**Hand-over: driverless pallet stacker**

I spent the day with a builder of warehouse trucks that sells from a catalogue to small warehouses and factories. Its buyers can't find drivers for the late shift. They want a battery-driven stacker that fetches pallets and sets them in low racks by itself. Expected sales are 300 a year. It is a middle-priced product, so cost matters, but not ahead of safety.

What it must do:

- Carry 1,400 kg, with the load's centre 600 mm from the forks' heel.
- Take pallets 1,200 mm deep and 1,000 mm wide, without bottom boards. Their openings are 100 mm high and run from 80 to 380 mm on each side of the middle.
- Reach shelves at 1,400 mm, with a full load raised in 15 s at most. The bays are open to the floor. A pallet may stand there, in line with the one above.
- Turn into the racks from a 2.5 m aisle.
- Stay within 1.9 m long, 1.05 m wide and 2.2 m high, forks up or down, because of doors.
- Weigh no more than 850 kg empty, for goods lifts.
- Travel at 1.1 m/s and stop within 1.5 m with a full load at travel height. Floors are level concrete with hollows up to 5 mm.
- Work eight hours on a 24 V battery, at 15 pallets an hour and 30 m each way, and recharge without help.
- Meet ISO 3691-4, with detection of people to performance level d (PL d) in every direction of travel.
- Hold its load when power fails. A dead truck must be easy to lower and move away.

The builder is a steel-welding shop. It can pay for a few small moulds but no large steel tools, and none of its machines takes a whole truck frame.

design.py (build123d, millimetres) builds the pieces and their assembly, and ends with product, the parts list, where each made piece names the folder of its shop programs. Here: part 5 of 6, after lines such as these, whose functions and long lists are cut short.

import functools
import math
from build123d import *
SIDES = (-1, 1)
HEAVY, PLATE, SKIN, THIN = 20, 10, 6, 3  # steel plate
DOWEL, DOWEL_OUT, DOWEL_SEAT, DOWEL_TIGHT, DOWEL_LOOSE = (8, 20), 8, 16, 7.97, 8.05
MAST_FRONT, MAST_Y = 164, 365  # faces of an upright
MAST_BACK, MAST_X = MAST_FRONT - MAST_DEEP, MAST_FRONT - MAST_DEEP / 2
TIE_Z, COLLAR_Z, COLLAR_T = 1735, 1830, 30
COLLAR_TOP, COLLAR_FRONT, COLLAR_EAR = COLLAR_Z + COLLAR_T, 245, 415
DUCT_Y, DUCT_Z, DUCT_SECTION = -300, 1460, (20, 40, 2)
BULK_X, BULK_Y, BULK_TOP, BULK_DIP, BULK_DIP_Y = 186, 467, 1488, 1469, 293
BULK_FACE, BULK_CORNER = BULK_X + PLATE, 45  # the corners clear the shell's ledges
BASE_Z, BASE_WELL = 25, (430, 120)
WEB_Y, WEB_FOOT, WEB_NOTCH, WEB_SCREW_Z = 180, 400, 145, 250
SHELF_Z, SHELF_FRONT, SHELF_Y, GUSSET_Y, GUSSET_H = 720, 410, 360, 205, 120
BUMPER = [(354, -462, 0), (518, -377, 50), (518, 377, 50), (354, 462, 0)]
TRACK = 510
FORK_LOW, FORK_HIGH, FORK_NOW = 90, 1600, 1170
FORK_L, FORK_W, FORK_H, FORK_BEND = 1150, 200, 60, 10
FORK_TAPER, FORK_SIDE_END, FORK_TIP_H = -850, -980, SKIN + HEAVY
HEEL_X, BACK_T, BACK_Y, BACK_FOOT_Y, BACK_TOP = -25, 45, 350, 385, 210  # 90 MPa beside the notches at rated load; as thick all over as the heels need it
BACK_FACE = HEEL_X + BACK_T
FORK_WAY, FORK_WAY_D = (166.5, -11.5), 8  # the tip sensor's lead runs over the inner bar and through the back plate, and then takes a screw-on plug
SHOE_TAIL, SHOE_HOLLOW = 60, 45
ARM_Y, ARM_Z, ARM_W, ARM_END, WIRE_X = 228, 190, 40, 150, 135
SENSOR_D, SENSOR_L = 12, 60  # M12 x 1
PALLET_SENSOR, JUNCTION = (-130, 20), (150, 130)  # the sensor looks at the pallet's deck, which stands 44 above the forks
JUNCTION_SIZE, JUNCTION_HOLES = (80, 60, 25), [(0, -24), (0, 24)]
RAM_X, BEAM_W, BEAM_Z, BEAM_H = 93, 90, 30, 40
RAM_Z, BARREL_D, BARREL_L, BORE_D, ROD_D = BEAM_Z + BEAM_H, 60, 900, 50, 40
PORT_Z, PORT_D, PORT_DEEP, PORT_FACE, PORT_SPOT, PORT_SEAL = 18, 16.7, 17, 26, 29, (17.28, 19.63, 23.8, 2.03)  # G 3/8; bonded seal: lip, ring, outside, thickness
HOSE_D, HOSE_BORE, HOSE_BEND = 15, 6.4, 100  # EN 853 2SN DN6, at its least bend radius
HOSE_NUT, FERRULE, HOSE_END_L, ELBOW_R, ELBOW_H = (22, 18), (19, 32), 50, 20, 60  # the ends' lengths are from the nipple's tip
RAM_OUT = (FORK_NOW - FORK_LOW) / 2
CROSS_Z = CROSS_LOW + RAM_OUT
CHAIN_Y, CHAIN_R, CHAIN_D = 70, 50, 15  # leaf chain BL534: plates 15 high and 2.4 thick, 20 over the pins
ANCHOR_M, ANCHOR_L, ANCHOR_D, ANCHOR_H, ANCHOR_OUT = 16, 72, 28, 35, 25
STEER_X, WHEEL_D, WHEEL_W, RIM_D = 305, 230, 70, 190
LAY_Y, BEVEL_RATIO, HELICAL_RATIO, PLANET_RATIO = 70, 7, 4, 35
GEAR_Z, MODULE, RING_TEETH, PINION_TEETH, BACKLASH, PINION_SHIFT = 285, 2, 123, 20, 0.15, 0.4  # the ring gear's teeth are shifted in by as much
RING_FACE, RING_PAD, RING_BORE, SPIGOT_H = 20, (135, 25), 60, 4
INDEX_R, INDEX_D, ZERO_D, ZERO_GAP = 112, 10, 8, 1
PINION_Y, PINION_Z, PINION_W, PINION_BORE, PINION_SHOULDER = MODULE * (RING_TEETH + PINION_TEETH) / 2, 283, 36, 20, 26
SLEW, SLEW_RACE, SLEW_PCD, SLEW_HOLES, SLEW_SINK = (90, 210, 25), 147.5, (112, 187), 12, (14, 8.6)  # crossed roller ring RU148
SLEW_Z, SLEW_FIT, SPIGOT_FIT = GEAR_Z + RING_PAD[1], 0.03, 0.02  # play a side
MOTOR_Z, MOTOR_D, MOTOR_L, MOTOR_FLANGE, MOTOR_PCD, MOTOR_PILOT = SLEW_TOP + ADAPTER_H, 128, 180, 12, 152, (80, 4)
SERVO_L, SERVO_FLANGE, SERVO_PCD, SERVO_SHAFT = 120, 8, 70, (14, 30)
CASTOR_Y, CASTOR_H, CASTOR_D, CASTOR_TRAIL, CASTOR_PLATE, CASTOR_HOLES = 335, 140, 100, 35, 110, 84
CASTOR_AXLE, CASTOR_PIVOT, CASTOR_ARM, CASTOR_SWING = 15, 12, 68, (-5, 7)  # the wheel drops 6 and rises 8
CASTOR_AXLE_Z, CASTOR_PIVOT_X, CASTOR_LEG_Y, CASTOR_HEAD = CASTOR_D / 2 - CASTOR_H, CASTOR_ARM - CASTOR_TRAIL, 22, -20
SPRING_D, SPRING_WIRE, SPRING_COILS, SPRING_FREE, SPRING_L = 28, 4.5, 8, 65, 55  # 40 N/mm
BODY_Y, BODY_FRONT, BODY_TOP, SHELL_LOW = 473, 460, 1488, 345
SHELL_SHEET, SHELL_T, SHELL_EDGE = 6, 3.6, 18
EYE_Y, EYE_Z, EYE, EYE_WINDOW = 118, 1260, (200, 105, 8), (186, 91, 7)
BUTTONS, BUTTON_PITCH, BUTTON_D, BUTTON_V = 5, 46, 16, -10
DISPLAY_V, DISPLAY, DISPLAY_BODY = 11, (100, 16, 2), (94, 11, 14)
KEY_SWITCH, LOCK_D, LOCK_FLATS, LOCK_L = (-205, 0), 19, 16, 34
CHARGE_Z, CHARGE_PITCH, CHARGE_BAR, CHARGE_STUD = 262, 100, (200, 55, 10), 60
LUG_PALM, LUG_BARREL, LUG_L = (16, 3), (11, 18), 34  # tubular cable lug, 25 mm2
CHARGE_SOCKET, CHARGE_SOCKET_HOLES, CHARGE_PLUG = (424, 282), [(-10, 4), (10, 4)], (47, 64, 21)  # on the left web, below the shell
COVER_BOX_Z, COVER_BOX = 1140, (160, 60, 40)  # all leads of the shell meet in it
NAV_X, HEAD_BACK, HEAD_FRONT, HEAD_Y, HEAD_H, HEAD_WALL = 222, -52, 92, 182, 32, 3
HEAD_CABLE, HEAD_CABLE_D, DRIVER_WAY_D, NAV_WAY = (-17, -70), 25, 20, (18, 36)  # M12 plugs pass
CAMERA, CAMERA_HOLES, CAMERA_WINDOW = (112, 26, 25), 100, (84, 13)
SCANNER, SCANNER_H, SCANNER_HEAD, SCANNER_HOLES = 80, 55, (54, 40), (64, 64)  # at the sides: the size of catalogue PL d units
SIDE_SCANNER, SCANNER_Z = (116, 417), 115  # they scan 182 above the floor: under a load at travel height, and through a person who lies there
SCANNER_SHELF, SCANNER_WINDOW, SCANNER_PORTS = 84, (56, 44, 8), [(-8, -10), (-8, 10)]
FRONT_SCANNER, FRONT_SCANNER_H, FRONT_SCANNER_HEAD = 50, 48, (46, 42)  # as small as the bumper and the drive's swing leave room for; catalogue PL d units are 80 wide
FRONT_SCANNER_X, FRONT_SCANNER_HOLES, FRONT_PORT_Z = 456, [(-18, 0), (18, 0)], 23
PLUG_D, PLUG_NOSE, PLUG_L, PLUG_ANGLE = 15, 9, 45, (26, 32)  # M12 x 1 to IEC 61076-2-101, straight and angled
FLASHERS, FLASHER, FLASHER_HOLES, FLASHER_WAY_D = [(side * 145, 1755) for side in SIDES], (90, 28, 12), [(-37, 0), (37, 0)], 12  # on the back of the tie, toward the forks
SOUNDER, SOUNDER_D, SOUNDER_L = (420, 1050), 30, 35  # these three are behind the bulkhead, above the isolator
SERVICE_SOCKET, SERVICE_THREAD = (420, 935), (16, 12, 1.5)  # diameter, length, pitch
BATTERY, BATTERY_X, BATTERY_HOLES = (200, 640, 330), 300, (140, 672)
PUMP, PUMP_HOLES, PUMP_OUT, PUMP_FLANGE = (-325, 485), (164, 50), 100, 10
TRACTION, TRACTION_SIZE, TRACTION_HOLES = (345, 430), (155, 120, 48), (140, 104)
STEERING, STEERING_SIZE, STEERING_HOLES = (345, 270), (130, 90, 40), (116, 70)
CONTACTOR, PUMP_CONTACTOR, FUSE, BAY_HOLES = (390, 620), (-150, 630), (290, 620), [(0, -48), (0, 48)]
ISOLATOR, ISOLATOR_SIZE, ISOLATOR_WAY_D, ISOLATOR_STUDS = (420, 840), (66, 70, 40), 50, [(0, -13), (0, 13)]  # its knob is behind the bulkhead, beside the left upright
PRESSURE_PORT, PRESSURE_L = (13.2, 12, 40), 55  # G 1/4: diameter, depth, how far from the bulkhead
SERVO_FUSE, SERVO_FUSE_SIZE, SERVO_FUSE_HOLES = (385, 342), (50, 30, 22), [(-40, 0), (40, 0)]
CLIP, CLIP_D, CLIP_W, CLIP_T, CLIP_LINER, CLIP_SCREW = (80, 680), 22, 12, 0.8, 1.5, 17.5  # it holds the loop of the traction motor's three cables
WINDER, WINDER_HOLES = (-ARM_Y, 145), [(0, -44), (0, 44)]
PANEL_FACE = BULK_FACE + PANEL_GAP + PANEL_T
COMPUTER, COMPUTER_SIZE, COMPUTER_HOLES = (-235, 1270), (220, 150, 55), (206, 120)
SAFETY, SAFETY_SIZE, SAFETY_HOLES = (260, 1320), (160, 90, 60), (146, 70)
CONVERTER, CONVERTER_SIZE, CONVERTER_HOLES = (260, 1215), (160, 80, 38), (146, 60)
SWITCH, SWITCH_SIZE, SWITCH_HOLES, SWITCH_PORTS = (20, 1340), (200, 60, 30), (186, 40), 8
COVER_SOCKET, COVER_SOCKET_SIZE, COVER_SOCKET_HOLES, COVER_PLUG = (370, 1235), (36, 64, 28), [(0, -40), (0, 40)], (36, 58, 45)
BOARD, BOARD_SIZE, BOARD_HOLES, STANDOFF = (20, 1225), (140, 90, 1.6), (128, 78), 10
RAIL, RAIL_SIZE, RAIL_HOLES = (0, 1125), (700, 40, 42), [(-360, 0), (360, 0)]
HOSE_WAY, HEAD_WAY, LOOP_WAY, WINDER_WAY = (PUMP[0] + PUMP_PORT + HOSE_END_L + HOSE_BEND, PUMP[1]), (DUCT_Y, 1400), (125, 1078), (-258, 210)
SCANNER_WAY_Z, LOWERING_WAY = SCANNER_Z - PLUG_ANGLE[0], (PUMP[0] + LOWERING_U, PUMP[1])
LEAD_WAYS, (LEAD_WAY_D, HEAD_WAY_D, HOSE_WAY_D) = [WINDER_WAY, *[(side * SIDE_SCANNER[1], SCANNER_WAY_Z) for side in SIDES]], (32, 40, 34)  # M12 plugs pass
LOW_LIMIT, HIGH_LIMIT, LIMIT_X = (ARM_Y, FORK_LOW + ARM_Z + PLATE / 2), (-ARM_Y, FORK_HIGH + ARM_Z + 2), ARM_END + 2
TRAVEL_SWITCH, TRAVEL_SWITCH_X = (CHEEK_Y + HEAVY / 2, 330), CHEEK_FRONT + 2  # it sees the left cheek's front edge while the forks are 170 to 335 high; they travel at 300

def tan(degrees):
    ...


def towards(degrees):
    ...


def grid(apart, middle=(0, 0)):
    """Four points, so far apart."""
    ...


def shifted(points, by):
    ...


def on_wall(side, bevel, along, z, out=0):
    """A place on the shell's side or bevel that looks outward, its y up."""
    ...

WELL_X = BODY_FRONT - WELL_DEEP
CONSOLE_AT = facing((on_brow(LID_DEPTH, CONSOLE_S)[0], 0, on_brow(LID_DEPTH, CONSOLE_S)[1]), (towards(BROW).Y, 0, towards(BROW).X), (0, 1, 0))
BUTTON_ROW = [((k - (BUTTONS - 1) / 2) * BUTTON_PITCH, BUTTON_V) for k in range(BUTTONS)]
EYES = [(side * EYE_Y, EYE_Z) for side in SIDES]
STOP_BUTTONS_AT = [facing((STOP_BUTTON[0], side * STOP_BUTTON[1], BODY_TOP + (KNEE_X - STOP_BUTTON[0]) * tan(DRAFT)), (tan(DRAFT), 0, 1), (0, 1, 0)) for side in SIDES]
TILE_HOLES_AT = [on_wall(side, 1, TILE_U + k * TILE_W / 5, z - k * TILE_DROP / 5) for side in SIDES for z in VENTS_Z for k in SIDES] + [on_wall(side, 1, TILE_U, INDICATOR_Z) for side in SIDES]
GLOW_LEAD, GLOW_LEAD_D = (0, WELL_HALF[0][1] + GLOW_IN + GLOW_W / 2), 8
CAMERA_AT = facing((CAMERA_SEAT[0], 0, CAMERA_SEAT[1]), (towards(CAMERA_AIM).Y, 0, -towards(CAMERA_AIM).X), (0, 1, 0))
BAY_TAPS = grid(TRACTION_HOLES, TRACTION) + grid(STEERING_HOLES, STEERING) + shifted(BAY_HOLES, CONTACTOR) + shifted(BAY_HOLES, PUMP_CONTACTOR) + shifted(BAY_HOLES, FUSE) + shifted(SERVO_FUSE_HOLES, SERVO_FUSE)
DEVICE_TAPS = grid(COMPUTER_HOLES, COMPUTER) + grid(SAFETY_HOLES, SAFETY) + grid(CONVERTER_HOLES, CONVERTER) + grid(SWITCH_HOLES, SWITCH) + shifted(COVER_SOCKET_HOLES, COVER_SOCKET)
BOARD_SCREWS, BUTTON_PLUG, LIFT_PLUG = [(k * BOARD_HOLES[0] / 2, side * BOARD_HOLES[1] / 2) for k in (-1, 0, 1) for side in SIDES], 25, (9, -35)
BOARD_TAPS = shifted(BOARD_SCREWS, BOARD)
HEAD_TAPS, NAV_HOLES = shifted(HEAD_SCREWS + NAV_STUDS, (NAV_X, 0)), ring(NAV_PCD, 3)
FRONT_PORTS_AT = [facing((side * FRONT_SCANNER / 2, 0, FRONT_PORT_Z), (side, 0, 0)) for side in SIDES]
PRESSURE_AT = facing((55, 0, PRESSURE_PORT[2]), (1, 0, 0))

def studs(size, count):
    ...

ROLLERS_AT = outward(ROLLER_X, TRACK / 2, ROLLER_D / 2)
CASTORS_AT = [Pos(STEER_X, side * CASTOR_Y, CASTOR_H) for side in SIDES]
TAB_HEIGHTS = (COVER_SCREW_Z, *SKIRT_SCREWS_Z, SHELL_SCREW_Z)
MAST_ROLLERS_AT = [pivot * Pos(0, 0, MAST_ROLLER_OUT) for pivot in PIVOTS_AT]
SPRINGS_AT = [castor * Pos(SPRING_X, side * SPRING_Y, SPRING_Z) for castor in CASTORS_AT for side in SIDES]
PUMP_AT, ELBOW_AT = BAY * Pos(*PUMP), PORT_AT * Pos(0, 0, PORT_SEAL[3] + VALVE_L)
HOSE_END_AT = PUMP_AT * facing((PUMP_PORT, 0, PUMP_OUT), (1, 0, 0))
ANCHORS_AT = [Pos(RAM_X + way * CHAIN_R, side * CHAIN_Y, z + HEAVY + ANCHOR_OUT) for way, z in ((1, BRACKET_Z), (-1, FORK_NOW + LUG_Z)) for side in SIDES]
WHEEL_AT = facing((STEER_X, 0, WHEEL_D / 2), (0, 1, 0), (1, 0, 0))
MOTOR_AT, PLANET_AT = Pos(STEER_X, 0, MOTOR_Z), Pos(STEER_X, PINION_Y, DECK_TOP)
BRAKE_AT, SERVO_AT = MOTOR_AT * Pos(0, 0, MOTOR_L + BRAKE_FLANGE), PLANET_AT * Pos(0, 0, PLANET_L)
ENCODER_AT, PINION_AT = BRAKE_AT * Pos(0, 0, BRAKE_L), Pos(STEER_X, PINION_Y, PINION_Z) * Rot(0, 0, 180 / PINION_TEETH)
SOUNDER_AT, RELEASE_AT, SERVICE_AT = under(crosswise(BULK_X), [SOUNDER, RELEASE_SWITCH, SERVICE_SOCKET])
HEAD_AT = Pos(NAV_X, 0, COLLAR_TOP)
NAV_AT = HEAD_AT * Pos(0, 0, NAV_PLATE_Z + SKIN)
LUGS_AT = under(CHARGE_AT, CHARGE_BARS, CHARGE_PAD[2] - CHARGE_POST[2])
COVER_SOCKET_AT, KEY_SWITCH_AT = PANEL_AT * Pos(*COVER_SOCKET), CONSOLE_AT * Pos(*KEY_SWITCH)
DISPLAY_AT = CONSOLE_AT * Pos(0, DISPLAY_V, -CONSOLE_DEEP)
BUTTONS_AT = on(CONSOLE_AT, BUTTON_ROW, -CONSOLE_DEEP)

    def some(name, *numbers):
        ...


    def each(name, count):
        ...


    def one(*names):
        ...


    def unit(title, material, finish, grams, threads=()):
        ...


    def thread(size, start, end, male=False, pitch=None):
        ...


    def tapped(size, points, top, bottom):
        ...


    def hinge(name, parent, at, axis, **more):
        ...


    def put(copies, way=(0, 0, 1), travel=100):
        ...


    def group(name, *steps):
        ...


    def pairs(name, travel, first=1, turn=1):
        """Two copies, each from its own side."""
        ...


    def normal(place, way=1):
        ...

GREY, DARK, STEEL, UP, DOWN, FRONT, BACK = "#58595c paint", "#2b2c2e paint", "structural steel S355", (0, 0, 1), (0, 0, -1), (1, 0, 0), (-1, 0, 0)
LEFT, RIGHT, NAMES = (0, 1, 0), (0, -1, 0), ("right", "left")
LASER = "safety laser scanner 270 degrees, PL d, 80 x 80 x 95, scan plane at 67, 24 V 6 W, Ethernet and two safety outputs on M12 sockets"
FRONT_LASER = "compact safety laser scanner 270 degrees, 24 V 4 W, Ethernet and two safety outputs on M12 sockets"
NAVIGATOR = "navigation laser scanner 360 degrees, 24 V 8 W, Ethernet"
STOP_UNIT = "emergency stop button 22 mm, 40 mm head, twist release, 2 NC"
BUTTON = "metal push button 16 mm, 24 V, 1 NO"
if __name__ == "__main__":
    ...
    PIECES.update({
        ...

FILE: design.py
        **{name: unit(f"rubber grommet for a {hole} mm hole, {hole} x {hole - 4}, {panel} mm panel", "rubber EPDM", "black rubber", hole * panel // 30 + 1)
           for name, hole, panel in (("Lead grommet", LEAD_WAY_D, PLATE), ("Hose grommet", HOSE_WAY_D, PLATE), ("Mast grommet", HEAD_WAY_D, PLATE))},
        "Panel spacer": unit("round spacer M6 x 10, bore 6.4, outside 12, aluminium", "aluminium", "aluminium", 2),
        "Standoff": unit("male-female hexagon standoff M3 x 10 + 6, 5.5 across flats, brass", "brass", "brass", 2, [thread(3, (0, 0, -0.75), (0, 0, -6), True), thread(3, (0, 0, STANDOFF), (0, 0, STANDOFF - 6))]),
        "Scanner body": unit(LASER, "aluminium", GREY, 650, tapped(5, grid(SCANNER_HOLES), 0, 9) + [thread(SENSOR_D, (*port, 0), (*port, PLUG_NOSE + 1), pitch=1) for port in SCANNER_PORTS]),
        "Front scanner body": unit(FRONT_LASER, "aluminium", DARK, 150, tapped(4, FRONT_SCANNER_HOLES, 0, 9) + [thread(SENSOR_D, port.position, (port * Pos(0, 0, -PLUG_NOSE - 1)).position, pitch=1) for port in FRONT_PORTS_AT]),
        "Scanner head": unit(LASER, "PC", "#b02a2c plastic", 120), "Front scanner head": unit(FRONT_LASER, "PC", "#b02a2c plastic", 50),
        **{name: unit(f"{kind} M12 plug with coupling screw, moulded on its lead", "PA6", "black plastic", 15, [thread(SENSOR_D, (0, 0, 0), (0, 0, -PLUG_NOSE), True, 1)])
           for name, kind in (("Scanner plug", "angled"), ("Front scanner plug", "straight"))},
        "Navigation laser base": unit(NAVIGATOR, "aluminium", DARK, 250, tapped(4, NAV_HOLES, 0, 8)), "Navigation laser head": unit(NAVIGATOR, "PC", "#b02a2c plastic", 200),
        "Depth camera": unit("stereo depth camera, field 87 x 58 degrees, USB 5 V 2 W", "aluminium", "black paint", 90, tapped(4, [(side * CAMERA_HOLES / 2, 0) for side in SIDES], 0, -8)),
        "Safety edge": unit("hollow safety edge 58 x 30, overtravel 20, two-wire 8k2, self-adhesive, cut to length", "rubber EPDM", "#5a5b5e rubber", 850),
        "Eye display": unit("LED matrix display module 212 x 117, 24 V 6 W", "PC", "black plastic", 260), "Indicator lamp": unit("LED indicator module 23 mm, green, 24 V 1 W", "PC", "white plastic", 10),
        "Light strip": unit("flexible LED strip in PVC 26 x 20, green, 24 V 12 W, cut to length", "PVC", "#5cbf4a plastic", 800),
        "Push button": unit(BUTTON, "stainless steel", "stainless steel", 14, [thread(BUTTON_D, (0, 0, 0), (0, 0, -14), True, 1)]),
        "Push button nut": unit(BUTTON, "brass", "nickel", 3, [thread(BUTTON_D, (0, 0, 0), (0, 0, 3), pitch=1)]),
        "Stop button body": unit(STOP_UNIT, "PA6", "#b02a2c plastic", 14, [thread(22, (0, 0, -13), (0, 0, -0.5), True, 1.5)]), "Stop button head": unit(STOP_UNIT, "PA6", "#c0281e plastic", 14),
        "Stop button nut": unit(STOP_UNIT, "PA6", "grey plastic", 4, [thread(22, (0, 0, -8), (0, 0, -2), pitch=1.5)]), "Stop button contacts": unit(STOP_UNIT, "PA6", "grey plastic", 28),
    })

    BODIES = {
        "frame": one("Bulkhead"),
        "carriage": one("Back plate", "Pallet sensor", "Junction box") + [copy for name in ("Fork", "Fork shoe", "Carriage cheek", "Chain lug", "Carriage arm", "Fork tip sensor", "Junction screw") for copy in each(name, 2)]
        + [copy for name in ("Fork bar", "Heel strip", "Mast roller pivot") for copy in each(name, 4)]
        + [copy for name in ("Chain anchor", "Anchor pin", "Anchor pin clip", "Anchor nut", "Anchor lock nut", "Anchor split pin") for copy in some(name, 3, 4)] + each("Sensor nut", 3),
        "ram": one("Ram rod", "Crosshead", "Crosshead pin", "Chain hood") + [copy for name in ("Pulley bearing inner", "Shaft circlip", "Hood spacer", "Hood screw") for copy in each(name, 2)],
        "steering": one("Gearbox housing", "Ring gear", "Gear dowel", "Slewing ring inner", "Motor adapter", "Traction stator", "Brake flange", "Brake body", "Encoder housing")
        + each("Turret screw", SLEW_HOLES) + each("Motor screw", 4) + each("Brake screw", 3) + each("Encoder screw", 2),
        "traction": one("Gearbox output", "Wheel rim", "Wheel tyre") + each("Wheel screw", 5),
        "layshaft": one("Gearbox layshaft"),
        "traction rotor": one("Traction rotor", "Gearbox input", "Brake disc", "Encoder magnet"),
        "pinion": one("Steering pinion", "Steering shaft", "Pinion key", "Pinion washer", "Pinion screw"),
        "steering rotor": one("Steering rotor", "Steering sun", "Hub screw"),
        **{f"mast roller {k}": [f"Mast roller-{k}"] for k in range(1, 5)},
    }
    JOINTS = [
        {"name": "lift", "type": "slide", "on": "frame", "moves": "carriage", "at": [MAST_X, 0, FORK_NOW], "axis": UP, "range": [FORK_LOW - FORK_NOW, FORK_HIGH - FORK_NOW]},
        {"name": "ram", "type": "slide", "on": "frame", "moves": "ram", "at": [RAM_X, 0, RAM_Z + BARREL_L], "axis": UP, "range": [-RAM_OUT, (FORK_HIGH - FORK_NOW) / 2]},
        hinge("steering", "frame", (STEER_X, 0, SLEW_Z), UP, range=[-90, 90]),
        hinge("traction", "steering", WHEEL_AT.position, LEFT),
        hinge("layshaft", "steering", (STEER_X, LAY_Y, GEAR_Z - 33), UP),
        hinge("traction rotor", "steering", MOTOR_AT.position, UP),
        hinge("pinion", "frame", PLANET_AT.position, UP),
        hinge("steering rotor", "frame", SERVO_AT.position, UP),
        *[hinge(f"mast roller {k}", "carriage", roller.position, LEFT) for k, roller in enumerate(MAST_ROLLERS_AT, 1)],
    ]
    JOINS = [
        *[["Bulkhead-1", copy, "weld"] for copy in one("Cable duct", "Ram bracket", "Base plate", "Battery shelf", "Drive guard", "Drive guard lid") + each("Cover tab", 2 * len(TAB_HEIGHTS))],  # MAG fillet welds
        ["Mast tie-1", "Mast collar-1", "weld"], ["Mast tie-1", "Cable duct-1", "weld"], ["Base plate-1", "Bumper rail-1", "weld"], ["Bumper rail-1", "Safety edge-1", "glue"], ["Skirt-1", "Slit liner-1", "weld"],
        ["Drive guard-1", "Drive guard lid-1", "weld"], ["Terminal rail-1", "Terminal row-1", "clamp"], ["Cover socket-1", "Cover plug-1", "snap"],
        ["Crosshead-1", "Crosshead pin-1", "press"], ["Ring gear-1", "Gear dowel-1", "press"], *[[f"Anchor pin-{k}", f"Anchor pin clip-{k}", "snap"] for k in range(1, 5)],
        ["Traction rotor-1", "Gearbox input-1", "press"],
        ["Steering rotor-1", "Steering sun-1", "clamp"],
        ["Traction rotor-1", "Encoder magnet-1", "glue"], ["Console-1", "Console display-1", "glue"], *[["Top cover-1", nut, "press"] for nut in each("Console nut", 2)],
        *[["Shell-1", copy, "glue"] for copy in one("Top cover", "Fascia", "Light strip", "Cover box") + each("Vent", 4) + each("Indicator lens", 2) + each("Eye lens", 2) + each("Eye display", 2)],  # elastic polyurethane adhesive
    ]
    STOPS_MET = [{"joint": "lift", "at": height - FORK_NOW, "between": one("Carriage cheek", stop)} for height, stop in ((FORK_LOW, "Leg"), (FORK_HIGH, "Top stop"))]
    SPRINGS = []
    for k, (side, name) in enumerate(zip(SIDES, NAMES), 1):
        two = (2 * k - 1, 2 * k)
        BODIES |= {f"{name} pulley": [f"{piece}-{k}" for piece in ("Chain pulley", "Pulley bearing outer", "Bore circlip")], f"{name} castor": [f"Castor fork-{k}", *some("Castor spring", *two)],
                   f"{name} castor arm": [f"Castor arm-{k}"], f"{name} castor wheel": [f"Castor wheel-{k}"],
                   f"{name} roller": [f"Roller hub-{k}", f"Roller tyre-{k}", *some("Roller bearing outer", *two)]}
        JOINTS += [hinge(f"{name} pulley", "ram", (RAM_X, side * CHAIN_Y, CROSS_Z), LEFT), hinge(f"{name} roller", "frame", ROLLERS_AT[k - 1].position, LEFT),
                   hinge(f"{name} castor", "frame", CASTORS_AT[k - 1].position, UP),
                   hinge(f"{name} castor arm", f"{name} castor", (STEER_X + CASTOR_PIVOT_X, side * CASTOR_Y, CASTOR_D / 2), LEFT, range=list(CASTOR_SWING)),  # the wheel drops only where the floor falls away
                   hinge(f"{name} castor wheel", f"{name} castor arm", (STEER_X - CASTOR_TRAIL, side * CASTOR_Y, CASTOR_D / 2), LEFT)]
        STOPS_MET += [{"joint": f"{name} castor arm", "at": angle, "between": [f"Castor arm-{k}", f"Castor fork-{k}"]} for angle in CASTOR_SWING]
        SPRINGS += [{"copy": f"Castor spring-{n}", "from": [f"{name} castor arm", list(SPRINGS_AT[n - 1].position)], "to": [f"{name} castor", list((SPRINGS_AT[n - 1] * Pos(0, 0, SPRING_L)).position)]} for n in two]
        JOINS += [[f"{a}-1", f"{b}-{k}", "weld"] for a, others in (("Bulkhead", ("Leg", "Side plate", "Mast stay", "Web", "Castor deck", "Shelf gusset", "Foot plate")), ("Ram beam", ("Leg",)), ("Mast tie", ("Upright",)),
                  ("Mast collar", ("Upright",)), ("Base plate", ("Web",)), ("Battery shelf", ("Shelf gusset",)), ("Bumper rail", ("Bumper top",)), ("Back plate", ("Fork", "Carriage cheek", "Chain lug", "Carriage arm"))) for b in others]
        JOINS += [[f"{a}-{k}", f"{b}-{k}", "weld"] for a, others in (("Upright", ("Leg", "Doubler", "Side plate", "Mast stay")), ("Doubler", ("Leg",)), ("Side plate", ("Foot plate", "Scanner shelf")), ("Web", ("Castor deck",)), ("Fork", ("Fork shoe",))) for b in others]
        JOINS += [[f"{a}-{k}", f"{b}-{n}", how] for n in two for a, b, how in (("Leg", "Roller cheek", "weld"), ("Leg nose", "Roller cheek", "weld"), ("Fork", "Fork bar", "weld"), ("Fork", "Heel strip", "weld"), ("Fork shoe", "Fork bar", "weld"), ("Roller hub", "Roller bearing outer", "press"))]
        JOINS += [[a, f"{b}-{n}", "weld"] for n in two for a, b in (("Back plate-1", "Fork bar"), ("Back plate-1", "Heel strip"), (f"Fork bar-{n}", "Heel strip"))]
        JOINS += [[f"Carriage cheek-{k}", f"Mast roller pivot-{n}", "weld"] for n in (k, k + 2)] + [[f"Web-{k}", f"Deck dowel-{k}", "press"]]
        JOINS += [["Crosshead-1", f"Pulley bearing inner-{k}", "press"], [f"Chain pulley-{k}", f"Pulley bearing outer-{k}", "press"], ["Crosshead-1", f"Shaft circlip-{k}", "snap"],
                  [f"Chain pulley-{k}", f"Bore circlip-{k}", "snap"], [f"Indicator lens-{k}", f"Indicator lamp-{k}", "glue"]]

    def leg(k):
        return [group(f"{NAMES[k - 1]} leg", put(f"Leg-{k}"), put(some("Roller cheek", 2 * k - 1, 2 * k), BACK), put(f"Leg nose-{k}", BACK)), put(f"@{NAMES[k - 1]} leg", BACK, 200)]

    def fork(k):
        return [group(f"{NAMES[k - 1]} fork", put(f"Fork-{k}"), put(some("Fork bar", 2 * k - 1, 2 * k), DOWN), put(some("Heel strip", 2 * k - 1, 2 * k), FRONT, 210), put(f"Fork shoe-{k}", DOWN)), put(f"@{NAMES[k - 1]} fork", BACK)]

    def load_roller(k, side):
        out, back, name = (0, side, 0), (0, -side, 0), f"{NAMES[k - 1]} load roller"
        bearing = lambda n, way: put([f"Roller bearing inner-{n}", f"Roller bearing outer-{n}"], way, 40)
        return [group(name, put([f"Roller hub-{k}", f"Roller tyre-{k}"]), bearing(2 * k - 1, back), put(f"Roller sleeve-{k}", out), bearing(2 * k, out)),
                put(f"@{name}"), put(some("Roller spacer", 2 * k - 1, 2 * k)), put(f"Roller axle-{k}", out, 130), put(some("Axle lock screw", 2 * k - 1, 2 * k), DOWN, 30)]

    def pulley(k, side):
        out, name = (0, side, 0), f"{NAMES[k - 1]} chain pulley"
        return [group(name, put(f"Chain pulley-{k}"), put([f"Pulley bearing inner-{k}", f"Pulley bearing outer-{k}"], out, 40), put(f"Bore circlip-{k}", out, 20)), put(f"@{name}", out, 50), put(f"Shaft circlip-{k}", out, 20)]

    def anchors(*numbers):
        """The pin goes through the end link of the chain."""
        return [step for k in numbers for step in (group(f"anchor {k}", put(f"Chain anchor-{k}"), put(f"Anchor pin-{k}", RIGHT, 40), put(f"Anchor pin clip-{k}", UP, 20), put(f"Anchor lock nut-{k}", DOWN, 60)), put(f"@anchor {k}", UP, 60),
                                                   put(f"Anchor nut-{k}", DOWN, 30), put(f"Anchor split pin-{k}", LEFT, 30))]

    def on_walls(name, bevel, count, first=1):
        return [put(some(name, *range(first + k, first + count, 2)), normal(on_wall(side, bevel, 0, 0)), 30) for k, side in enumerate(SIDES)]

    BROW_UP, CAMERA_OUT, SHOULDER_UP = normal(CONSOLE_AT), normal(CAMERA_AT), normal(STOP_BUTTONS_AT[0])
    ORDER = [
        put("Bulkhead-1"), put("Drive guard-1", BACK), put("Drive guard lid-1", BACK), *leg(1), *leg(2), put("Ram beam-1"), put(each("Upright", 2), BACK, 1000), put(each("Doubler", 2), UP, 600), *pairs("Side plate", 150), *pairs("Mast stay", 150),
        put("Mast tie-1", FRONT), put("Mast collar-1", FRONT, 200), put("Cable duct-1", LEFT, 900), put("Ram bracket-1", BACK, 200), put("Base plate-1", FRONT), put(each("Web", 2), FRONT, 350),
        put(each("Castor deck", 2), FRONT, 350), put("Battery shelf-1", FRONT), put(each("Shelf gusset", 2), FRONT, 250), put("Bumper rail-1", FRONT, 200), put(each("Bumper top", 2), FRONT, 200),
        *pairs("Foot plate", 150), *pairs("Scanner shelf", 150), put(each("Cover tab", 2 * len(TAB_HEIGHTS)), FRONT, 350),
        put(each("Lead grommet", 3) + each("Hose grommet", 2) + one("Mast grommet"), FRONT, 20),

        *load_roller(1, -1), *load_roller(2, 1), put(each("Castor shim", 2), DOWN, 130),
        *[put([f"Castor {part}-{k}" for part in ("plate", "fork", "arm", "wheel")] + some("Castor spring", 2 * k - 1, 2 * k), DOWN, 140) for k in (1, 2)], put(each("Castor screw", 8), DOWN, 130),
        put(each("Deck dowel", 2), UP, 40),

        group("drive", put("Drive deck-1"), put(one("Slewing ring outer", "Slewing ring inner"), DOWN), put(each("Slewing screw", SLEW_HOLES), DOWN), put("Ring gear-1", DOWN), put("Gear dowel-1", DOWN, 40),
              put(one("Gearbox housing", "Gearbox output", "Gearbox layshaft", "Gearbox input"), DOWN), put("Motor adapter-1"), put(each("Turret screw", SLEW_HOLES)),
              put(one("Wheel rim", "Wheel tyre"), RIGHT, 200), put(each("Wheel screw", 5), RIGHT, 200), put(one("Traction stator", "Traction rotor")), put(each("Motor screw", 4), UP, 200),
              put(one("Brake flange", "Brake body", "Brake disc")), put(each("Brake screw", 3)), put(one("Encoder housing", "Encoder magnet")), put(each("Encoder screw", 2)),
              group("steering drive", put(one("Steering gearbox", "Steering shaft", "Steering sun")), put("Pinion key-1", normal(PINION_AT * Rot(0, 90, 0)), 60), put("Steering pinion-1", DOWN), put("Pinion washer-1", DOWN), put("Pinion screw-1", DOWN)),
              put("@steering drive", UP, 320), put(each("Steering gearbox screw", 4), UP, 320), put(one("Steering stator", "Steering rotor"), UP, 200), put(each("Servo screw", 4), UP, 200), put("Hub screw-1", LEFT, 60),
              put("Zero switch-1", UP, 320), put("Zero switch nut-1", UP, 320)),
        {"put": ["@drive"], "path": [[0, 0, DOWEL_OUT + 1], [20, 0, 0], [0, 0, 81], [400, 0, 0]]}, put(each("Deck screw", 4), UP, 60),

        {"put": ["Ram barrel-1", "Ram rod-1"], "path": [[0, 0, 850], [-200, 0, 0]]}, put("Ram screw-1", DOWN, 60), put(one("Port seal ring", "Port seal lip"), RIGHT, 30), put("Hose burst valve-1", RIGHT, 30), put("Hose elbow-1", RIGHT, 30),
        *anchors(1, 2), put("Height encoder-1", BACK, 200), put(each("Height encoder screw", 2), BACK, 200),
        group("fork carriage", put("Back plate-1"), *fork(1), *fork(2), put(each("Carriage cheek", 2), FRONT), put(each("Chain lug", 2), FRONT, 150), put(each("Carriage arm", 2), FRONT, 150),
              *[put([f"Mast roller pivot-{k}", f"Mast roller-{k}"], (0, (-1) ** k, 0), 60) for k in range(1, 5)], put(each("Fork tip sensor", 2), BACK), {"put": each("Sensor nut", 2), "path": [[45, 0, 0], [0, 0, -60]]},
              put("Pallet sensor-1", BACK), put("Sensor nut-3", FRONT, 150), put("Junction box-1", FRONT, 150), put(each("Junction screw", 2), FRONT, 150), *anchors(3, 4)),
        put("@fork carriage", UP, 800), group("crosshead", put("Crosshead-1"), *pulley(1, -1), *pulley(2, 1)), put("@crosshead", UP, 400), put("Crosshead pin-1", BACK),
        put(each("Hood spacer", 2)), put("Chain hood-1"), put(each("Hood screw", 2)),
        put(each("Top stop", 2), BACK, 150), put(each("Stop screw", 4), BACK, 150), put(each("Limit switch", 2) + one("Travel height switch"), FRONT, 350), put(some("Sensor nut", 4, 5, 6), FRONT, 350),
        put(each("Flasher", 2), BACK, 150), put(each("Flasher screw", 4), BACK, 150),

        group("pump", put("Power unit-1"), put(one("Slack chain switch", "Hose end"), LEFT)), put("@pump", FRONT, 350), put(each("Power unit screw", 4), FRONT, 350),
        put(one("Charge socket", "Charge plug"), LEFT), put(each("Charge socket screw", 2), LEFT),
        put(one("Traction controller", "Steering controller", "Main contactor", "Pump contactor", "Main fuse", "Steering fuse"), FRONT, 350), put(each("Controller screw", len(BAY_TAPS)), FRONT, 350),
        put(one("Isolator body", "Isolator knob"), BACK), put(each("Isolator screw", 2), BACK),
        put(one("Sounder", "Brake release switch", "Service socket"), BACK), put(one("Sounder nut", "Brake release nut"), FRONT, 350),
        put(one("Cable clip band", "Cable clip liner"), FRONT, 350), put("Cable clip screw-1", FRONT, 350),
        put("Battery-1", FRONT, 350), put(each("Battery screw", 4), UP, 60),
        group("panel", put("Electrical panel-1"), put(one("Computer", "Safety controller", "Converter", "Network switch", "Terminal rail", "Cover socket"), FRONT),
              put(each("Device screw", len(DEVICE_TAPS)) + each("Rail screw", 2), FRONT), put("Terminal row-1", LEFT, 750),
              put(each("Standoff", len(BOARD_TAPS)), FRONT), put("IO board-1", FRONT), put(each("Board screw", len(BOARD_TAPS)), FRONT)),
        put(each("Panel spacer", 4), FRONT, 350), put("@panel", FRONT, 350), put(each("Panel screw", 4), FRONT, 350),
        *[step for k, name in enumerate(NAMES, 1) for step in (group(f"{name} scanner", put([f"Scanner body-{k}", f"Scanner head-{k}"]), put(some("Scanner plug", 2 * k - 1, 2 * k), DOWN, 30)), put(f"@{name} scanner"))],
        put(each("Scanner screw", 8), DOWN, 30), put(one("Front scanner body", "Front scanner head")), put(each("Front scanner screw", 2), DOWN, 30),
        *[{"put": [f"Front scanner plug-{k}"], "path": [[0, side * 15, 0], [-25, 0, 0], [0, 0, 90], [200, 0, 0]]} for k, side in enumerate(SIDES, 1)], put("Safety edge-1", FRONT, 200),

        put(each("Levelling stud", 3)), put(each("Levelling nut", 3)), group("head", put("Head housing-1"), put("Depth camera-1", UP, 120), put(each("Camera screw", 2), CAMERA_OUT, 30)), put("@head"), put(each("Head washer", 4)), put(each("Head screw", 4)),
        put(some("Levelling nut", 4, 5, 6)), group("laser", put("Laser plate-1"), put(one("Navigation laser base", "Navigation laser head")), put(each("Laser screw", 3), DOWN)), put("@laser"), put(some("Levelling nut", 7, 8, 9)),
        put("Head cap-1"), put(each("Head cap screw", 2), DOWN, 90),

        group("body", put("Shell-1"), group("lid", put("Top cover-1"), put(each("Console nut", 2), normal(CONSOLE_AT, -1), 20)), put("@lid", BROW_UP), put("Fascia-1", FRONT, 150), put(each("Eye lens", 2), FRONT), put(each("Eye display", 2) + one("Cover box"), BACK, 300), put("Light strip-1", FRONT),
              *on_walls("Indicator lamp", 1, 2), *on_walls("Indicator lens", 1, 2), *on_walls("Vent", 1, 4),
              group("buttons", put("Console-1"), put(each("Push button", BUTTONS), BROW_UP), put(each("Push button nut", BUTTONS), normal(CONSOLE_AT, -1)), put("Console display-1", BROW_UP)), put("@buttons", BROW_UP), put(each("Console screw", 2), BROW_UP),
              put("Key switch-1", BROW_UP), put("Key switch nut-1", normal(CONSOLE_AT, -1), 50),
              *[put([f"Stop button body-{k}", f"Stop button head-{k}"], SHOULDER_UP) for k in (1, 2)], put(each("Stop button nut", 2), normal(STOP_BUTTONS_AT[0], -1), 30), put(each("Stop button contacts", 2), normal(STOP_BUTTONS_AT[0], -1), 30)),
        put("Cover plug-1", FRONT), put("@body", FRONT, 350), *on_walls("Corner cover", 0, 2), *on_walls("Cover washer", 0, 4), *on_walls("Cover screw", 0, 4),
        group("skirt", put("Skirt-1"), put("Slit liner-1", BACK, 300), put("Charge pad-1", FRONT), put(each("Charge pad screw", 4), BACK, 300), put(each("Charge bar", 2), FRONT),
              *[put(each(name, count), BACK, 300) for name, count in (("Charge bar washer", 4), ("Charge bar screw", 4), ("Charge post", 2), ("Charge lug", 2), ("Charge washer", 2), ("Charge post screw", 2))]),
        put("@skirt", FRONT, 350), *on_walls("Skirt screw", 0, 6), put(some("Skirt screw", 7, 8), FRONT, 60),
    ]

    def cable(diameter, finish, *points, body="frame", bend=3.2):
        """A cable along straight runs, bent round each corner. A point may begin with its own body."""
        spots = [(p[0], Vector(p[1:])) if isinstance(p[0], str) else (body, Vector(p)) for p in points]
        ways = [(b[1] - a[1]).normalized() for a, b in zip(spots, spots[1:])]
        through = [(*spots[0], ways[0])]
        for (owner, corner), come, go in zip(spots[1:], ways, ways[1:]):
            reach = bend * diameter * tan(come.get_angle(go) / 2)
            through += [(owner, corner - come * reach, come), (owner, corner + go * reach, go)]
        through.append((*spots[-1], ways[-1]))
        kept = [spot for k, spot in enumerate(through) if k == 0 or (spot[1] - through[k - 1][1]).length > 0.5]
        return {"d": diameter, "finish": finish, "through": [[owner, [round(v, 1) for v in at], [round(v, 3) for v in way]] for owner, at, way in kept]}

    def chain(side):
        """Leaf chain BL534, 49 kN, loaded to 7.7: from the mast's anchor over the pulley to the carriage's. It is drawn round, without links"""
        y, fixed, moving = side * CHAIN_Y, ANCHORS_AT[0].position + Vector(0, 0, ANCHOR_H), ANCHORS_AT[2].position + Vector(0, 0, ANCHOR_H)
        over = [["ram", [round(RAM_X + CHAIN_R * towards(a).X, 1), y, round(CROSS_Z + CHAIN_R * towards(a).Y, 1)], [round(-towards(a).Y, 3), 0, round(towards(a).X, 3)]] for a in range(0, 181, 45)]
        return {"d": CHAIN_D, "finish": "blackened steel", "through": [["frame", [fixed.X, y, fixed.Z], UP], *over, ["carriage", [moving.X, y, moving.Z], DOWN]]}

    def lane_x(lane):
        return RAIL_FACE + 19 + 13 * lane

    def riser(side, lane, *points, diameter=5):
        """From a device to the body's side, up beside the battery, and into the terminal rail."""
        x, y, entry = lane_x(lane), side * RISER_Y, side * (335 - 20 * lane)
        return cable(diameter, BLACK, *points[:-1], (x, y, points[-1]), (x, y, RAIL[1]), (x, entry, RAIL[1]), (RAIL_FACE, entry, RAIL[1]))

    def outer_riser(side, lane, end, *points, finish="black rubber"):
        """The same, outside the other leads and on past the rail, to a socket on the panel."""
        x, y = lane_x(lane + 0.5), side * OUTER_Y
        return cable(5, finish, *points[:-1], (x, y, points[-1]), (x, y, end[2]), ahead(end, x), end)

    def terminal(middle, size, count, k, height, face=BULK_FACE):
        """The tip of a device's k-th stud or socket."""
        return face + size[2] + height, middle[0] + studs(size, count)[k][0], middle[1]

    def ahead(point, x):
        return x, point[1], point[2]

    def fork_lead(side, end_y):
        y, way, z, tip = side * TRACK / 2, side * FORK_WAY[0], FORK_NOW + FORK_WAY[1], FORK_NOW - SKIN - HEAVY / 2
        x, shoe = BACK_FACE + 13, HEEL_X + FORK_SIDE_END + SHOE_TAIL
        across = [(x, end_y, z)] if side < 0 else []
        return cable(4, BLACK, (HEEL_X - FORK_L + SENSOR_L + 2, y, tip), (shoe - 20, y, tip), (shoe + 30, y, z), (shoe + 110, way, z), (x, way, z), *across, (x, end_y, FORK_NOW + JUNCTION[1] - 17), body="carriage")

    def duct_y(lane):
        return DUCT_Y + 6.5 * (lane - 2)

    def up_the_duct(lane, x, top):
        """From that x in front of the bulkhead, through it and up to that height."""
        return (x, duct_y(lane), HEAD_WAY[1]), (DUCT_X, duct_y(lane), HEAD_WAY[1]), (DUCT_X, duct_y(lane), top)

    def into_head(lane, x, shift):
        """On from the duct through the collar."""
        (u, v), z = shifted([HEAD_CABLE], (NAV_X + shift[0], shift[1]))[0], TIE_Z + 48 - 7 * lane
        return *up_the_duct(lane, x, z), (u, v, z), (u, v, COLLAR_TOP + 21)

    def from_rail(lane):
        return (RAIL_FACE, duct_y(lane), RAIL[1] + 12), (275, duct_y(lane), RAIL[1] + 12)

    def to_laser(shift):
        return (NAV_X + shift, shift, COLLAR_TOP + 21), (NAV_X + shift, shift, NAV_AT.position.Z)

    def phase(k, angle):
        """One of the traction motor's three cables; they loop over the steering axis and pass the clip side by side."""
        a, b, _ = towards(angle) * 5.8
        stud = terminal(TRACTION, TRACTION_SIZE, 5, k, 14)
        return cable(10, ORANGE, ("steering", BOX_X + a, b, MOTOR_Z + MOTOR_L - 15), ("steering", BOX_X + a, b, CLIP[1] + a), (CLIP_X + b, b, CLIP[1] + a), (CLIP_X + b, CLIP[0] + 50, CLIP[1] + a),
                     (285 + 2 * b, 250 + 2 * a, 535 + 2 * a), ahead(stud, 350), stud, bend=5)

    def over_drive(shift, radius, z):
        """From the brake or the encoder, in a loop over the steering axis, to the left bay."""
        return (("steering", STEER_X + radius, shift, z), ("steering", STEER_X + radius + 17, shift, z), ("steering", STEER_X + radius + 17, shift, 655), (270 + shift, shift, 655),
                (258 + shift, 110, 590), (258 + shift, 200, 510))

    def behind(place, *depths):
        return [tuple((place * Pos(0, 0, -depth)).position) for depth in depths]

    def to_cover_box(diameter, finish, y, *points):
        """From a switch or display on top of the shell, down behind the eyes."""
        return cable(diameter, finish, *points, (COVER_X + 10, y, 1340), (COVER_X + 10, y, COVER_BOX_Z + COVER_BOX[1] / 2))

    def charge_loop(side, finish):
        """From a bar to the plug, with slack enough to stand the skirt 350 off."""
        x, z, turn, low, pole = BODY_FRONT - 12, CHARGE_Z + side * CHARGE_PITCH / 2, -154 - 6 * side, 145 - 5 * side, CHARGE_SOCKET[0] - 11 * side
        barrel = LUGS_AT[0].position.X - LUG_BARREL[0] / 2
        return cable(8, finish, (barrel, -LUG_L, z), (barrel, -LUG_L - 6, z), (x, -LUG_L - 28, z), (x, turn, z), (x, turn, low), (x, 100, low), (pole, POLES_Y, low), (pole, POLES_Y, CHARGE_SOCKET[1] + 20 - 1.5 * CHARGE_PLUG[1]))

    def charge_lead(side, finish):
        pole, x = CHARGE_SOCKET[0] - 11 * side, 390 - 6 * side
        return cable(8, finish, (pole, POLES_Y, CHARGE_SOCKET[1] + CHARGE_PLUG[1] / 2), (pole, POLES_Y, 380), (x, 395, 460), (x, 395, POSTS_Z - 4 * side), (BATTERY_X + 30, 395, POSTS_Z - 4 * side), (BATTERY_X + 30, POSTS_Y, POSTS_Z - 4 * side))

    def side_scanner(side, port):
        u, v = shifted(SCANNER_PORTS, SIDE_SCANNER)[port]
        return (u + PLUG_ANGLE[1], side * v, SCANNER_WAY_Z), (215, side * v, SCANNER_WAY_Z)

    def to_rail_end(x, place, depth):
        """From the tail of a device in the bulkhead into the rail's left end."""
        tail, = behind(place, depth)
        return cable(4, BLACK, tail, ahead(tail, x), (x, tail[1], RAIL[1]), (x, RAIL_SIZE[0] / 2, RAIL[1]))

    def into_flasher(k, shift):
        y, z = FLASHERS[k]
        return (MAST_FRONT + 30, y + shift, z), (MAST_FRONT + PLATE + 2, y + shift, z)

    def front_scanner(side):
        z = BASE_Z + PLATE + FRONT_PORT_Z
        return (FRONT_SCANNER_X, side * (FRONT_SCANNER / 2 + PLUG_L), z), (FRONT_SCANNER_X, side * 200, z), (422, side * 245, z), (422, side * 245, 195), 195

    BLACK, RED, ORANGE, GREEN = "black rubber", "red plastic", "orange plastic", "green plastic"
    RISER_Y, OUTER_Y, RAIL_FACE, DUCT_X = 437, 449, PANEL_FACE + RAIL_SIZE[2], BULK_X - 7
    POSTS_Y, POSTS_Z, POLES_Y = BATTERY[1] / 2 + 14, SHELF_Z + PLATE + BATTERY[2] - 90, WEB_Y + HEAVY + CHARGE_PLUG[2] / 2
    ISOLATOR_OUT, ISOLATOR_IN = ((BULK_FACE + 16, *stud) for stud in shifted(ISOLATOR_STUDS, ISOLATOR))
    FUSE_IN, FUSE_OUT = (terminal(FUSE, (100, 70, 34), 2, k, 14) for k in (0, 1))
    MAIN_IN, MAIN_OUT, START_OUT, START_IN = (terminal(contactor, (110, 70, 64), 2, k, 14) for contactor in (CONTACTOR, PUMP_CONTACTOR) for k in (0, 1))
    MINUS, PLUS = (terminal(TRACTION, TRACTION_SIZE, 5, k, 14) for k in (3, 4))
    SERVO_OUT, SERVO_SENSE, SERVO_MINUS, SERVO_PLUS = (terminal(STEERING, STEERING_SIZE, 4, k, 10) for k in range(4))
    BRANCH_OUT, BRANCH_IN = (terminal(SERVO_FUSE, (100, *SERVO_FUSE_SIZE[1:]), 2, k, 10) for k in (0, 1))
    PORTS = [terminal(SWITCH, SWITCH_SIZE, SWITCH_PORTS, k, 10, PANEL_FACE) for k in range(SWITCH_PORTS)]
    SAFE = [terminal(SAFETY, SAFETY_SIZE, 6, k, 10, PANEL_FACE) for k in range(6)]
    CLIP_X, ENCODER_Z, SERVO_Y, SERVO_TOP = BULK_FACE + CLIP_T + CLIP_LINER + CLIP_D / 2, ENCODER_AT.position.Z + 13, PINION_Y + 30, SERVO_AT.position.Z + SERVO_L
    PUMP_PLUS, PUMP_MINUS = ((BULK_FACE + PUMP_OUT + 72, PUMP[0] + u, PUMP[1] + 180) for u in (-16, 16))
    PRESSURE_LEAD = tuple((PUMP_AT * PRESSURE_AT * Pos(0, 0, PRESSURE_L)).position)
    LOOP_Z, LOOP_R, ARM_TOP = 160 + RAM_OUT, (ARM_Y - LOOP_WAY[0]) / 2, FORK_NOW + ARM_Z + PLATE
    RAIL_TOP, HARNESS_X, BOX_X = RAIL[1] + RAIL_SIZE[1] / 2, PANEL_FACE + 16, STEER_X + MOTOR_D / 2 + 9
    COVER_X, COVER_Y, PLUG_END = WELL_X - SHELL_T - COVER_BOX[2], COVER_BOX[0] / 2, (PANEL_FACE + COVER_SOCKET_SIZE[2] + COVER_PLUG[2], *COVER_SOCKET)
    COMPUTER_FACE, BUTTONS_IN = PANEL_FACE + COMPUTER_SIZE[2], (PANEL_FACE + STANDOFF + 8, BOARD[0], BOARD[1] + BUTTON_PLUG)
    LIFT_IN = (BUTTONS_IN[0], BOARD[0] + LIFT_PLUG[0], BOARD[1] + LIFT_PLUG[1])
    LOOP = [["ram", [WIRE_X, ARM_Y, LOOP_Z], DOWN], ["ram", [WIRE_X, ARM_Y - LOOP_R, LOOP_Z - LOOP_R], RIGHT], ["ram", [WIRE_X, LOOP_WAY[0], LOOP_Z], UP], ["frame", [WIRE_X, LOOP_WAY[0], LOOP_WAY[1] - 55], UP]]
    TO_LOOP = cable(6, BLACK, (BACK_FACE + JUNCTION_SIZE[2], 175, FORK_NOW + JUNCTION[1]), (90, 175, FORK_NOW + JUNCTION[1]), (90, 175, ARM_TOP + 30), (WIRE_X, ARM_Y, ARM_TOP + 30), (WIRE_X, ARM_Y, ARM_TOP - PLATE - 1), body="carriage")
    FROM_LOOP = cable(6, BLACK, (WIRE_X + 55, *LOOP_WAY), (230, *LOOP_WAY), (230, LOOP_WAY[0], RAIL[1] - RAIL_SIZE[1] / 2))

    # Supply rails; the isolator behind the bulkhead cuts the first three
    # - Power, 24 V from the battery by isolator, 250 A fuse and main contactor, 35 mm2: traction controller (70 A, 200 A peak) and, by the pump contactor, pump motor (120 A);
    #   by a 40 A fuse and 6 mm2, steering controller (20 A, 60 A peak).
    # - Control, 24 V 15 A from the fuse block to the terminal rail, where a relay that the key switch holds passes it on: safety outputs, converter, and IO board.
    #   The IO board feeds its own sensors and loads, so they share its 0 V, and makes its 5 V 0.1 A with a step-down converter.
    # - Clean 24 V 6 A from the converter: computer, switch, safety controller's logic, scanners, navigation laser, displays.
    # - Charging, 29 V 80 A from the two bars by a plug to the battery's charging relay, which stays open until the stacker has docked.
    # Who drives and reads what
    # - Traction motor (3 x 35 mm2) and the first channel of its encoder: traction controller, by loops over the steering axis.
    # - Steering motor (3 x 6 mm2), the first channel of its encoder and the zero switch: steering controller.
    # - Pump contactor, lowering valve, indicators, light strip, sounder and flashers: outputs of the IO board, by the rail. Buttons, limit switches, fork and pallet sensors and slack chain switch: its inputs.
    #   It shuts the lowering valve when the chains go slack. The sounder and the flashers start 2 s before the truck or its forks move, and go on while it lowers or runs forks first.
    # - Height encoder, controllers, battery, displays and IO board: CAN to the computer. Camera: USB. Three scanners, navigation laser, safety controller and computer: six ports of the Ethernet switch.
    # - Stop buttons, scanners, safety edge, travel height switch and the safety channels of both encoders: safety controller. It picks the scanners' fields by speed and steering angle and watches the speed:
    #   1.29 m/s only body first with the forks at travel height, and less in curves; 0.3 m/s at any other height and forks first; 0.1 m/s with the front field cut back for docking.
    #   Its outputs feed the brake, the main contactor and the drives' enable. A stop ramps the motor down and then drops them; the brake alone stops the laden truck from full speed in 1.2 m.
    #   Its two relay contacts in series feed the IO board's SAFE rail, the only plus of the pump contactor, the lowering valve and their diodes; the board reads that rail back.
    # - A dead truck: while it is held, the release switch opens the drives' enable and feeds the brake from a fuse of its own ahead of the key relay, or from 24 V at the service socket.
    #   The socket also takes a hold-to-run pendant. The hand valve lowers the load without power, and the truck is towed by the holes in its foot plates.
    # - All that sits in the shell, by the cover box and one plug on the panel, which is reached while the shell stands 350 off. Pulled, it opens the stop circuit.
    # Thin leads have several cores. Their small plugs, the cable lugs and the ties along the runs aren't drawn
    CABLES = [
        chain(-1), chain(1),
        cable(HOSE_D, BLACK, tuple((HOSE_END_AT * Pos(0, 0, HOSE_END_L)).position), (BULK_FACE + PUMP_OUT, *HOSE_WAY), (RAM_X, *HOSE_WAY), (RAM_X, HOSE_WAY[0], RAM_Z + PORT_Z + ELBOW_H), bend=HOSE_BEND / HOSE_D),
        cable(1, "stainless steel", (WIRE_X, WINDER[0], WINDER[1] + 32), ("carriage", WIRE_X, WINDER[0], ARM_TOP)),  # measuring wire; its eye in the arm isn't drawn

        cable(10, RED, (BATTERY_X - 30, POSTS_Y, POSTS_Z), (BATTERY_X - 30, ISOLATOR[0], POSTS_Z), ahead(ISOLATOR_IN, BATTERY_X - 30), ISOLATOR_IN),
        cable(10, RED, ISOLATOR_OUT, ahead(ISOLATOR_OUT, BATTERY_X - 30), (BATTERY_X - 30, 375, 690), ahead(FUSE_IN, 290), FUSE_IN),
        cable(10, RED, FUSE_OUT, ahead(FUSE_OUT, 320), ahead(MAIN_IN, 320), MAIN_IN),
        cable(10, RED, MAIN_OUT, ahead(MAIN_OUT, 315), ahead(PLUS, 315), PLUS),
        cable(10, BLACK, (BATTERY_X, POSTS_Y, POSTS_Z), (BATTERY_X, 390, POSTS_Z), (BATTERY_X, 390, 560), ahead(MINUS, BATTERY_X), MINUS),
        cable(10, RED, MAIN_OUT, ahead(MAIN_OUT, 360), (432, 300, PUMP_PLUS[2]), (432, START_IN[1], PUMP_PLUS[2]), ahead(START_IN, 340), START_IN),
        cable(10, RED, START_OUT, ahead(START_OUT, 340), (432, -215, 690), ahead(PUMP_PLUS, 432), PUMP_PLUS),
        cable(10, BLACK, MINUS, ahead(MINUS, 370), (418, 280, 640), (418, -200, 640), ahead(PUMP_MINUS, 418), PUMP_MINUS),
        cable(6, RED, PLUS, ahead(PLUS, 282), ahead(BRANCH_IN, 282), BRANCH_IN),
        cable(6, RED, BRANCH_OUT, ahead(BRANCH_OUT, 270), ahead(SERVO_PLUS, 270), SERVO_PLUS),
        cable(6, BLACK, MINUS, ahead(MINUS, 290), ahead(SERVO_MINUS, 290), SERVO_MINUS),
        charge_loop(1, RED), charge_loop(-1, BLACK), charge_lead(1, RED), charge_lead(-1, BLACK),

        phase(0, 120), phase(1, 240), phase(2, 0),
        cable(5, BLACK, *over_drive(-7, 26, ENCODER_Z), (222, 300, 520), (222, 300, TRACTION[1] + TRACTION_SIZE[1] / 2)),  # traction encoder, first channel
        outer_riser(1, 2, SAFE[4], *over_drive(0, 27, ENCODER_Z), (258, 415, 510), (lane_x(2.5), 415, 510), 510),  # its safety channel
        outer_riser(1, 3, SAFE[3], *over_drive(16, 49, ENCODER_Z - 30), (274, 300, 503), (274, 408, 498), (lane_x(3.5), 415, 498), 498),  # brake
        cable(14, ORANGE, (STEER_X, SERVO_Y, SERVO_TOP - 70), (STEER_X, 222, SERVO_TOP - 70), (STEER_X, 222, 380), ahead(SERVO_OUT, STEER_X), SERVO_OUT),
        cable(5, BLACK, (STEER_X + 12, SERVO_Y, SERVO_TOP - 25), (330, 215, SERVO_TOP - 25), (330, 222, 380), ahead(SERVO_SENSE, 330), SERVO_SENSE),  # steering encoder, first channel
        outer_riser(1, 4, SAFE[2], (STEER_X + 12, SERVO_Y, SERVO_TOP - 11), (lane_x(4.5), 300, SERVO_TOP - 11), SERVO_TOP - 11),  # its safety channel
        cable(4, BLACK, (STEER_X, -INDEX_R, GEAR_Z + RING_FACE + ZERO_GAP + SENSOR_L), (STEER_X, -INDEX_R, 410), (210, -INDEX_R, 410), (210, 255, 410), (210, 255, STEERING[1]), (210, STEERING[0] - 50, STEERING[1])),

        *[riser(side, 1, *side_scanner(side, 0), (240, side * RISER_Y, SCANNER_WAY_Z + 15), SCANNER_WAY_Z + 15) for side in SIDES], riser(1, 2, *front_scanner(1)),  # supply and safety outputs
        *[outer_riser(side, lane, port, *side_scanner(side, 1), (255, side * OUTER_Y, SCANNER_WAY_Z), SCANNER_WAY_Z, finish=GREEN) for side, lane, port in ((-1, 2, PORTS[2]), (1, 5, PORTS[6]))],
        outer_riser(-1, 3, PORTS[3], *front_scanner(-1), finish=GREEN),
        riser(-1, 0, (220, PUMP_CONTACTOR[0] - 25, PUMP_CONTACTOR[1] - 35), (220, PUMP_CONTACTOR[0] - 25, 560), (220, -410, 560), 560),
        riser(-1, 2, (165, WINDER_WAY[0] + 6, WINDER[1] + 32), (165, WINDER_WAY[0] + 6, WINDER_WAY[1]), (296, WINDER_WAY[0] + 6, WINDER_WAY[1]), WINDER_WAY[1]),
        riser(-1, 3, (375, PUMP[0] - 18, PUMP[1]), (375, -392, PUMP[1]), PUMP[1], diameter=6),
        riser(-1, 4, PRESSURE_LEAD, (PRESSURE_LEAD[0], -195, PUMP[1]), (228, -195, 545), (228, -405, 545), (lane_x(4), -405, 545), 545, diameter=4),
        riser(1, 0, (230, CONTACTOR[0] + 20, CONTACTOR[1] + 35), (230, CONTACTOR[0] + 20, 695), 695),
        riser(1, 3, (222, TRACTION[0] + 62, TRACTION[1]), (222, RISER_Y - 12, TRACTION[1]), (lane_x(3), RISER_Y - 12, TRACTION[1]), TRACTION[1] + 45),
        riser(1, 4, (218, STEERING[0] + 50, STEERING[1]), (218, RISER_Y - 12, STEERING[1]), (lane_x(4), RISER_Y - 12, STEERING[1]), STEERING[1] + 45),
        riser(1, 5, (BUMPER[3][0] - 1.5, BUMPER[3][1] - 2.5, 58), (342, 455, 58), 58, diameter=3),
        riser(1, 6, (LIMIT_X + SENSOR_L, *LOW_LIMIT), (348, *LOW_LIMIT), LOW_LIMIT[1], diameter=4),
        outer_riser(1, 6, SAFE[1], (TRAVEL_SWITCH_X + SENSOR_L, *TRAVEL_SWITCH), (lane_x(6.5), *TRAVEL_SWITCH), TRAVEL_SWITCH[1], finish="yellow plastic"),
        to_rail_end(234, SOUNDER_AT, SOUNDER_L), to_rail_end(241, RELEASE_AT, LOCK_L), to_rail_end(248, SERVICE_AT, SERVICE_THREAD[1]),
        cable(6, RED, (215, FUSE[0] - 20, FUSE[1] + 35), (215, FUSE[0] - 20, 700), (215, 385, 700), (215, 385, 1078), (230, 330, 1078), (230, 330, RAIL[1] - RAIL_SIZE[1] / 2)),  # control supply
        cable(6, BLACK, (BATTERY_X, POSTS_Y, POSTS_Z), (BATTERY_X, 360, POSTS_Z), (BATTERY_X, 360, 1080), (230, 305, 1080), (230, 305, RAIL[1] - RAIL_SIZE[1] / 2)),  # its minus
        cable(5, BLACK, (BATTERY_X - 50, 0, SHELF_Z + PLATE + BATTERY[2]), (BATTERY_X - 62, 0, RAIL[1] - RAIL_SIZE[1] / 2)),  # the battery's CAN lead

        {"d": 16, "finish": "black plastic", "through": [["carriage", [WIRE_X, ARM_Y, ARM_TOP - PLATE - 1], DOWN], *LOOP, ["frame", [WIRE_X + 55, *LOOP_WAY], FRONT]]},  # energy chain, drawn round
        {**TO_LOOP, "through": [*TO_LOOP["through"], *LOOP, *FROM_LOOP["through"]]},  # the carriage's cable, inside it
        fork_lead(-1, JUNCTION[0] - 25), fork_lead(1, JUNCTION[0] + 30),
        cable(4, BLACK, *[(x, PALLET_SENSOR[0], FORK_NOW + z) for x, z in ((HEEL_X + 1 + SENSOR_L, PALLET_SENSOR[1]), (68, PALLET_SENSOR[1]), (68, 138), (26, 138))], (26, JUNCTION[0] - JUNCTION_SIZE[0] / 2, FORK_NOW + 138), body="carriage"),

        cable(4, BLACK, *from_rail(0), *up_the_duct(0, 275, TIE_Z + 25), (235, duct_y(0), TIE_Z + 25), (235, *HIGH_LIMIT), (LIMIT_X + SENSOR_L, *HIGH_LIMIT)),
        cable(6, BLACK, (COMPUTER_FACE, duct_y(1), COMPUTER[1] + 40), (290, duct_y(1), COMPUTER[1] + 40), *into_head(1, 290, (0, -5.5)), (262, -70, COLLAR_TOP + 20), (262, 0, COLLAR_TOP),
              *behind(HEAD_AT * CAMERA_AT, HEAD_WALL + CAMERA[2])),
        cable(5, BLACK, *from_rail(2), *into_head(2, 275, (-4.5, 3)), *to_laser(-4)),  # the navigation laser's supply
        cable(5, GREEN, PORTS[0], ahead(PORTS[0], 285), (285, PORTS[0][1], HEAD_WAY[1]), *into_head(3, 285, (4.5, 3)), *to_laser(4)),
        cable(4, BLACK, *from_rail(4), *up_the_duct(4, 275, FLASHERS[0][1]), *into_flasher(0, -2.5)), cable(4, BLACK, *reversed(into_flasher(0, 2.5)), *into_flasher(1, 0)),

        *[to_cover_box(5, "yellow plastic", side * 70, *behind(button, 47, 105), (330, side * 390, 1370)) for side, button in zip(SIDES, STOP_BUTTONS_AT)],
        *[to_cover_box(3, BLACK, u / 4, *behind(button, 24, 36)) for (u, _), button in zip(BUTTON_ROW, BUTTONS_AT)],

        to_cover_box(4, BLACK, -45, *behind(KEY_SWITCH_AT, LOCK_L, LOCK_L + 16)), to_cover_box(4, BLACK, 6, *behind(DISPLAY_AT * Pos(BUTTON_PITCH / 2, 0), DISPLAY_BODY[2], 45)),
        *[cable(5, BLACK, (COVER_X + 32, y, z - EYE[1] / 2 - 6), (COVER_X + 32, y, COVER_BOX_Z + 10), (COVER_X + 32, side * COVER_Y, COVER_BOX_Z + 10)) for side, (y, z) in zip(SIDES, EYES)],
        *[cable(4, BLACK, *behind(lamp, 20, 42), (COVER_X + 16, side * 300, COVER_BOX_Z - 15), (COVER_X + 16, side * COVER_Y, COVER_BOX_Z - 15)) for side, lamp in zip(SIDES, TILE_HOLES_AT[-2:])],
        cable(4, BLACK, (WELL_X, *GLOW_LEAD), (422, *GLOW_LEAD), (422, 0, COVER_BOX_Z - COVER_BOX[1] / 2)),
        cable(12, BLACK, (COVER_X, 0, COVER_BOX_Z), (345, 0, COVER_BOX_Z), (345, -230, COVER_BOX_Z), (345, -230, COVER_SOCKET[1]), ahead(PLUG_END, 345), PLUG_END),  # the shell's service loop, 1 m long

        cable(6, "yellow plastic", (HARNESS_X, COVER_SOCKET[0], COVER_SOCKET[1] + 32), (HARNESS_X, COVER_SOCKET[0], SAFETY[1] - 20), (HARNESS_X, SAFETY[0] + 68, SAFETY[1] - 20)),
        cable(8, BLACK, (HARNESS_X, COVER_SOCKET[0], COVER_SOCKET[1] - 32), (HARNESS_X, COVER_SOCKET[0], 1185), (HARNESS_X, 340, 1160), (HARNESS_X, 340, RAIL_TOP)),
        cable(5, BLACK, (PANEL_FACE + 24, COVER_SOCKET[0] - 18, 1263), (250, 300, 1264), (250, 80, 1264), ahead(BUTTONS_IN, 250), BUTTONS_IN),
        *[cable(6, BLACK, (HARNESS_X, y, RAIL_TOP), (HARNESS_X, y, middle[1] - size[1] / 2)) for middle, size in ((COMPUTER, COMPUTER_SIZE), (CONVERTER, CONVERTER_SIZE), (BOARD, BOARD_SIZE)) for y in (middle[0] - 45, middle[0] + 25)],
        cable(8, BLACK, (HARNESS_X, 150, RAIL_TOP), (HARNESS_X, 150, SAFETY[1] - 20), (HARNESS_X, SAFETY[0] - 68, SAFETY[1] - 20)),
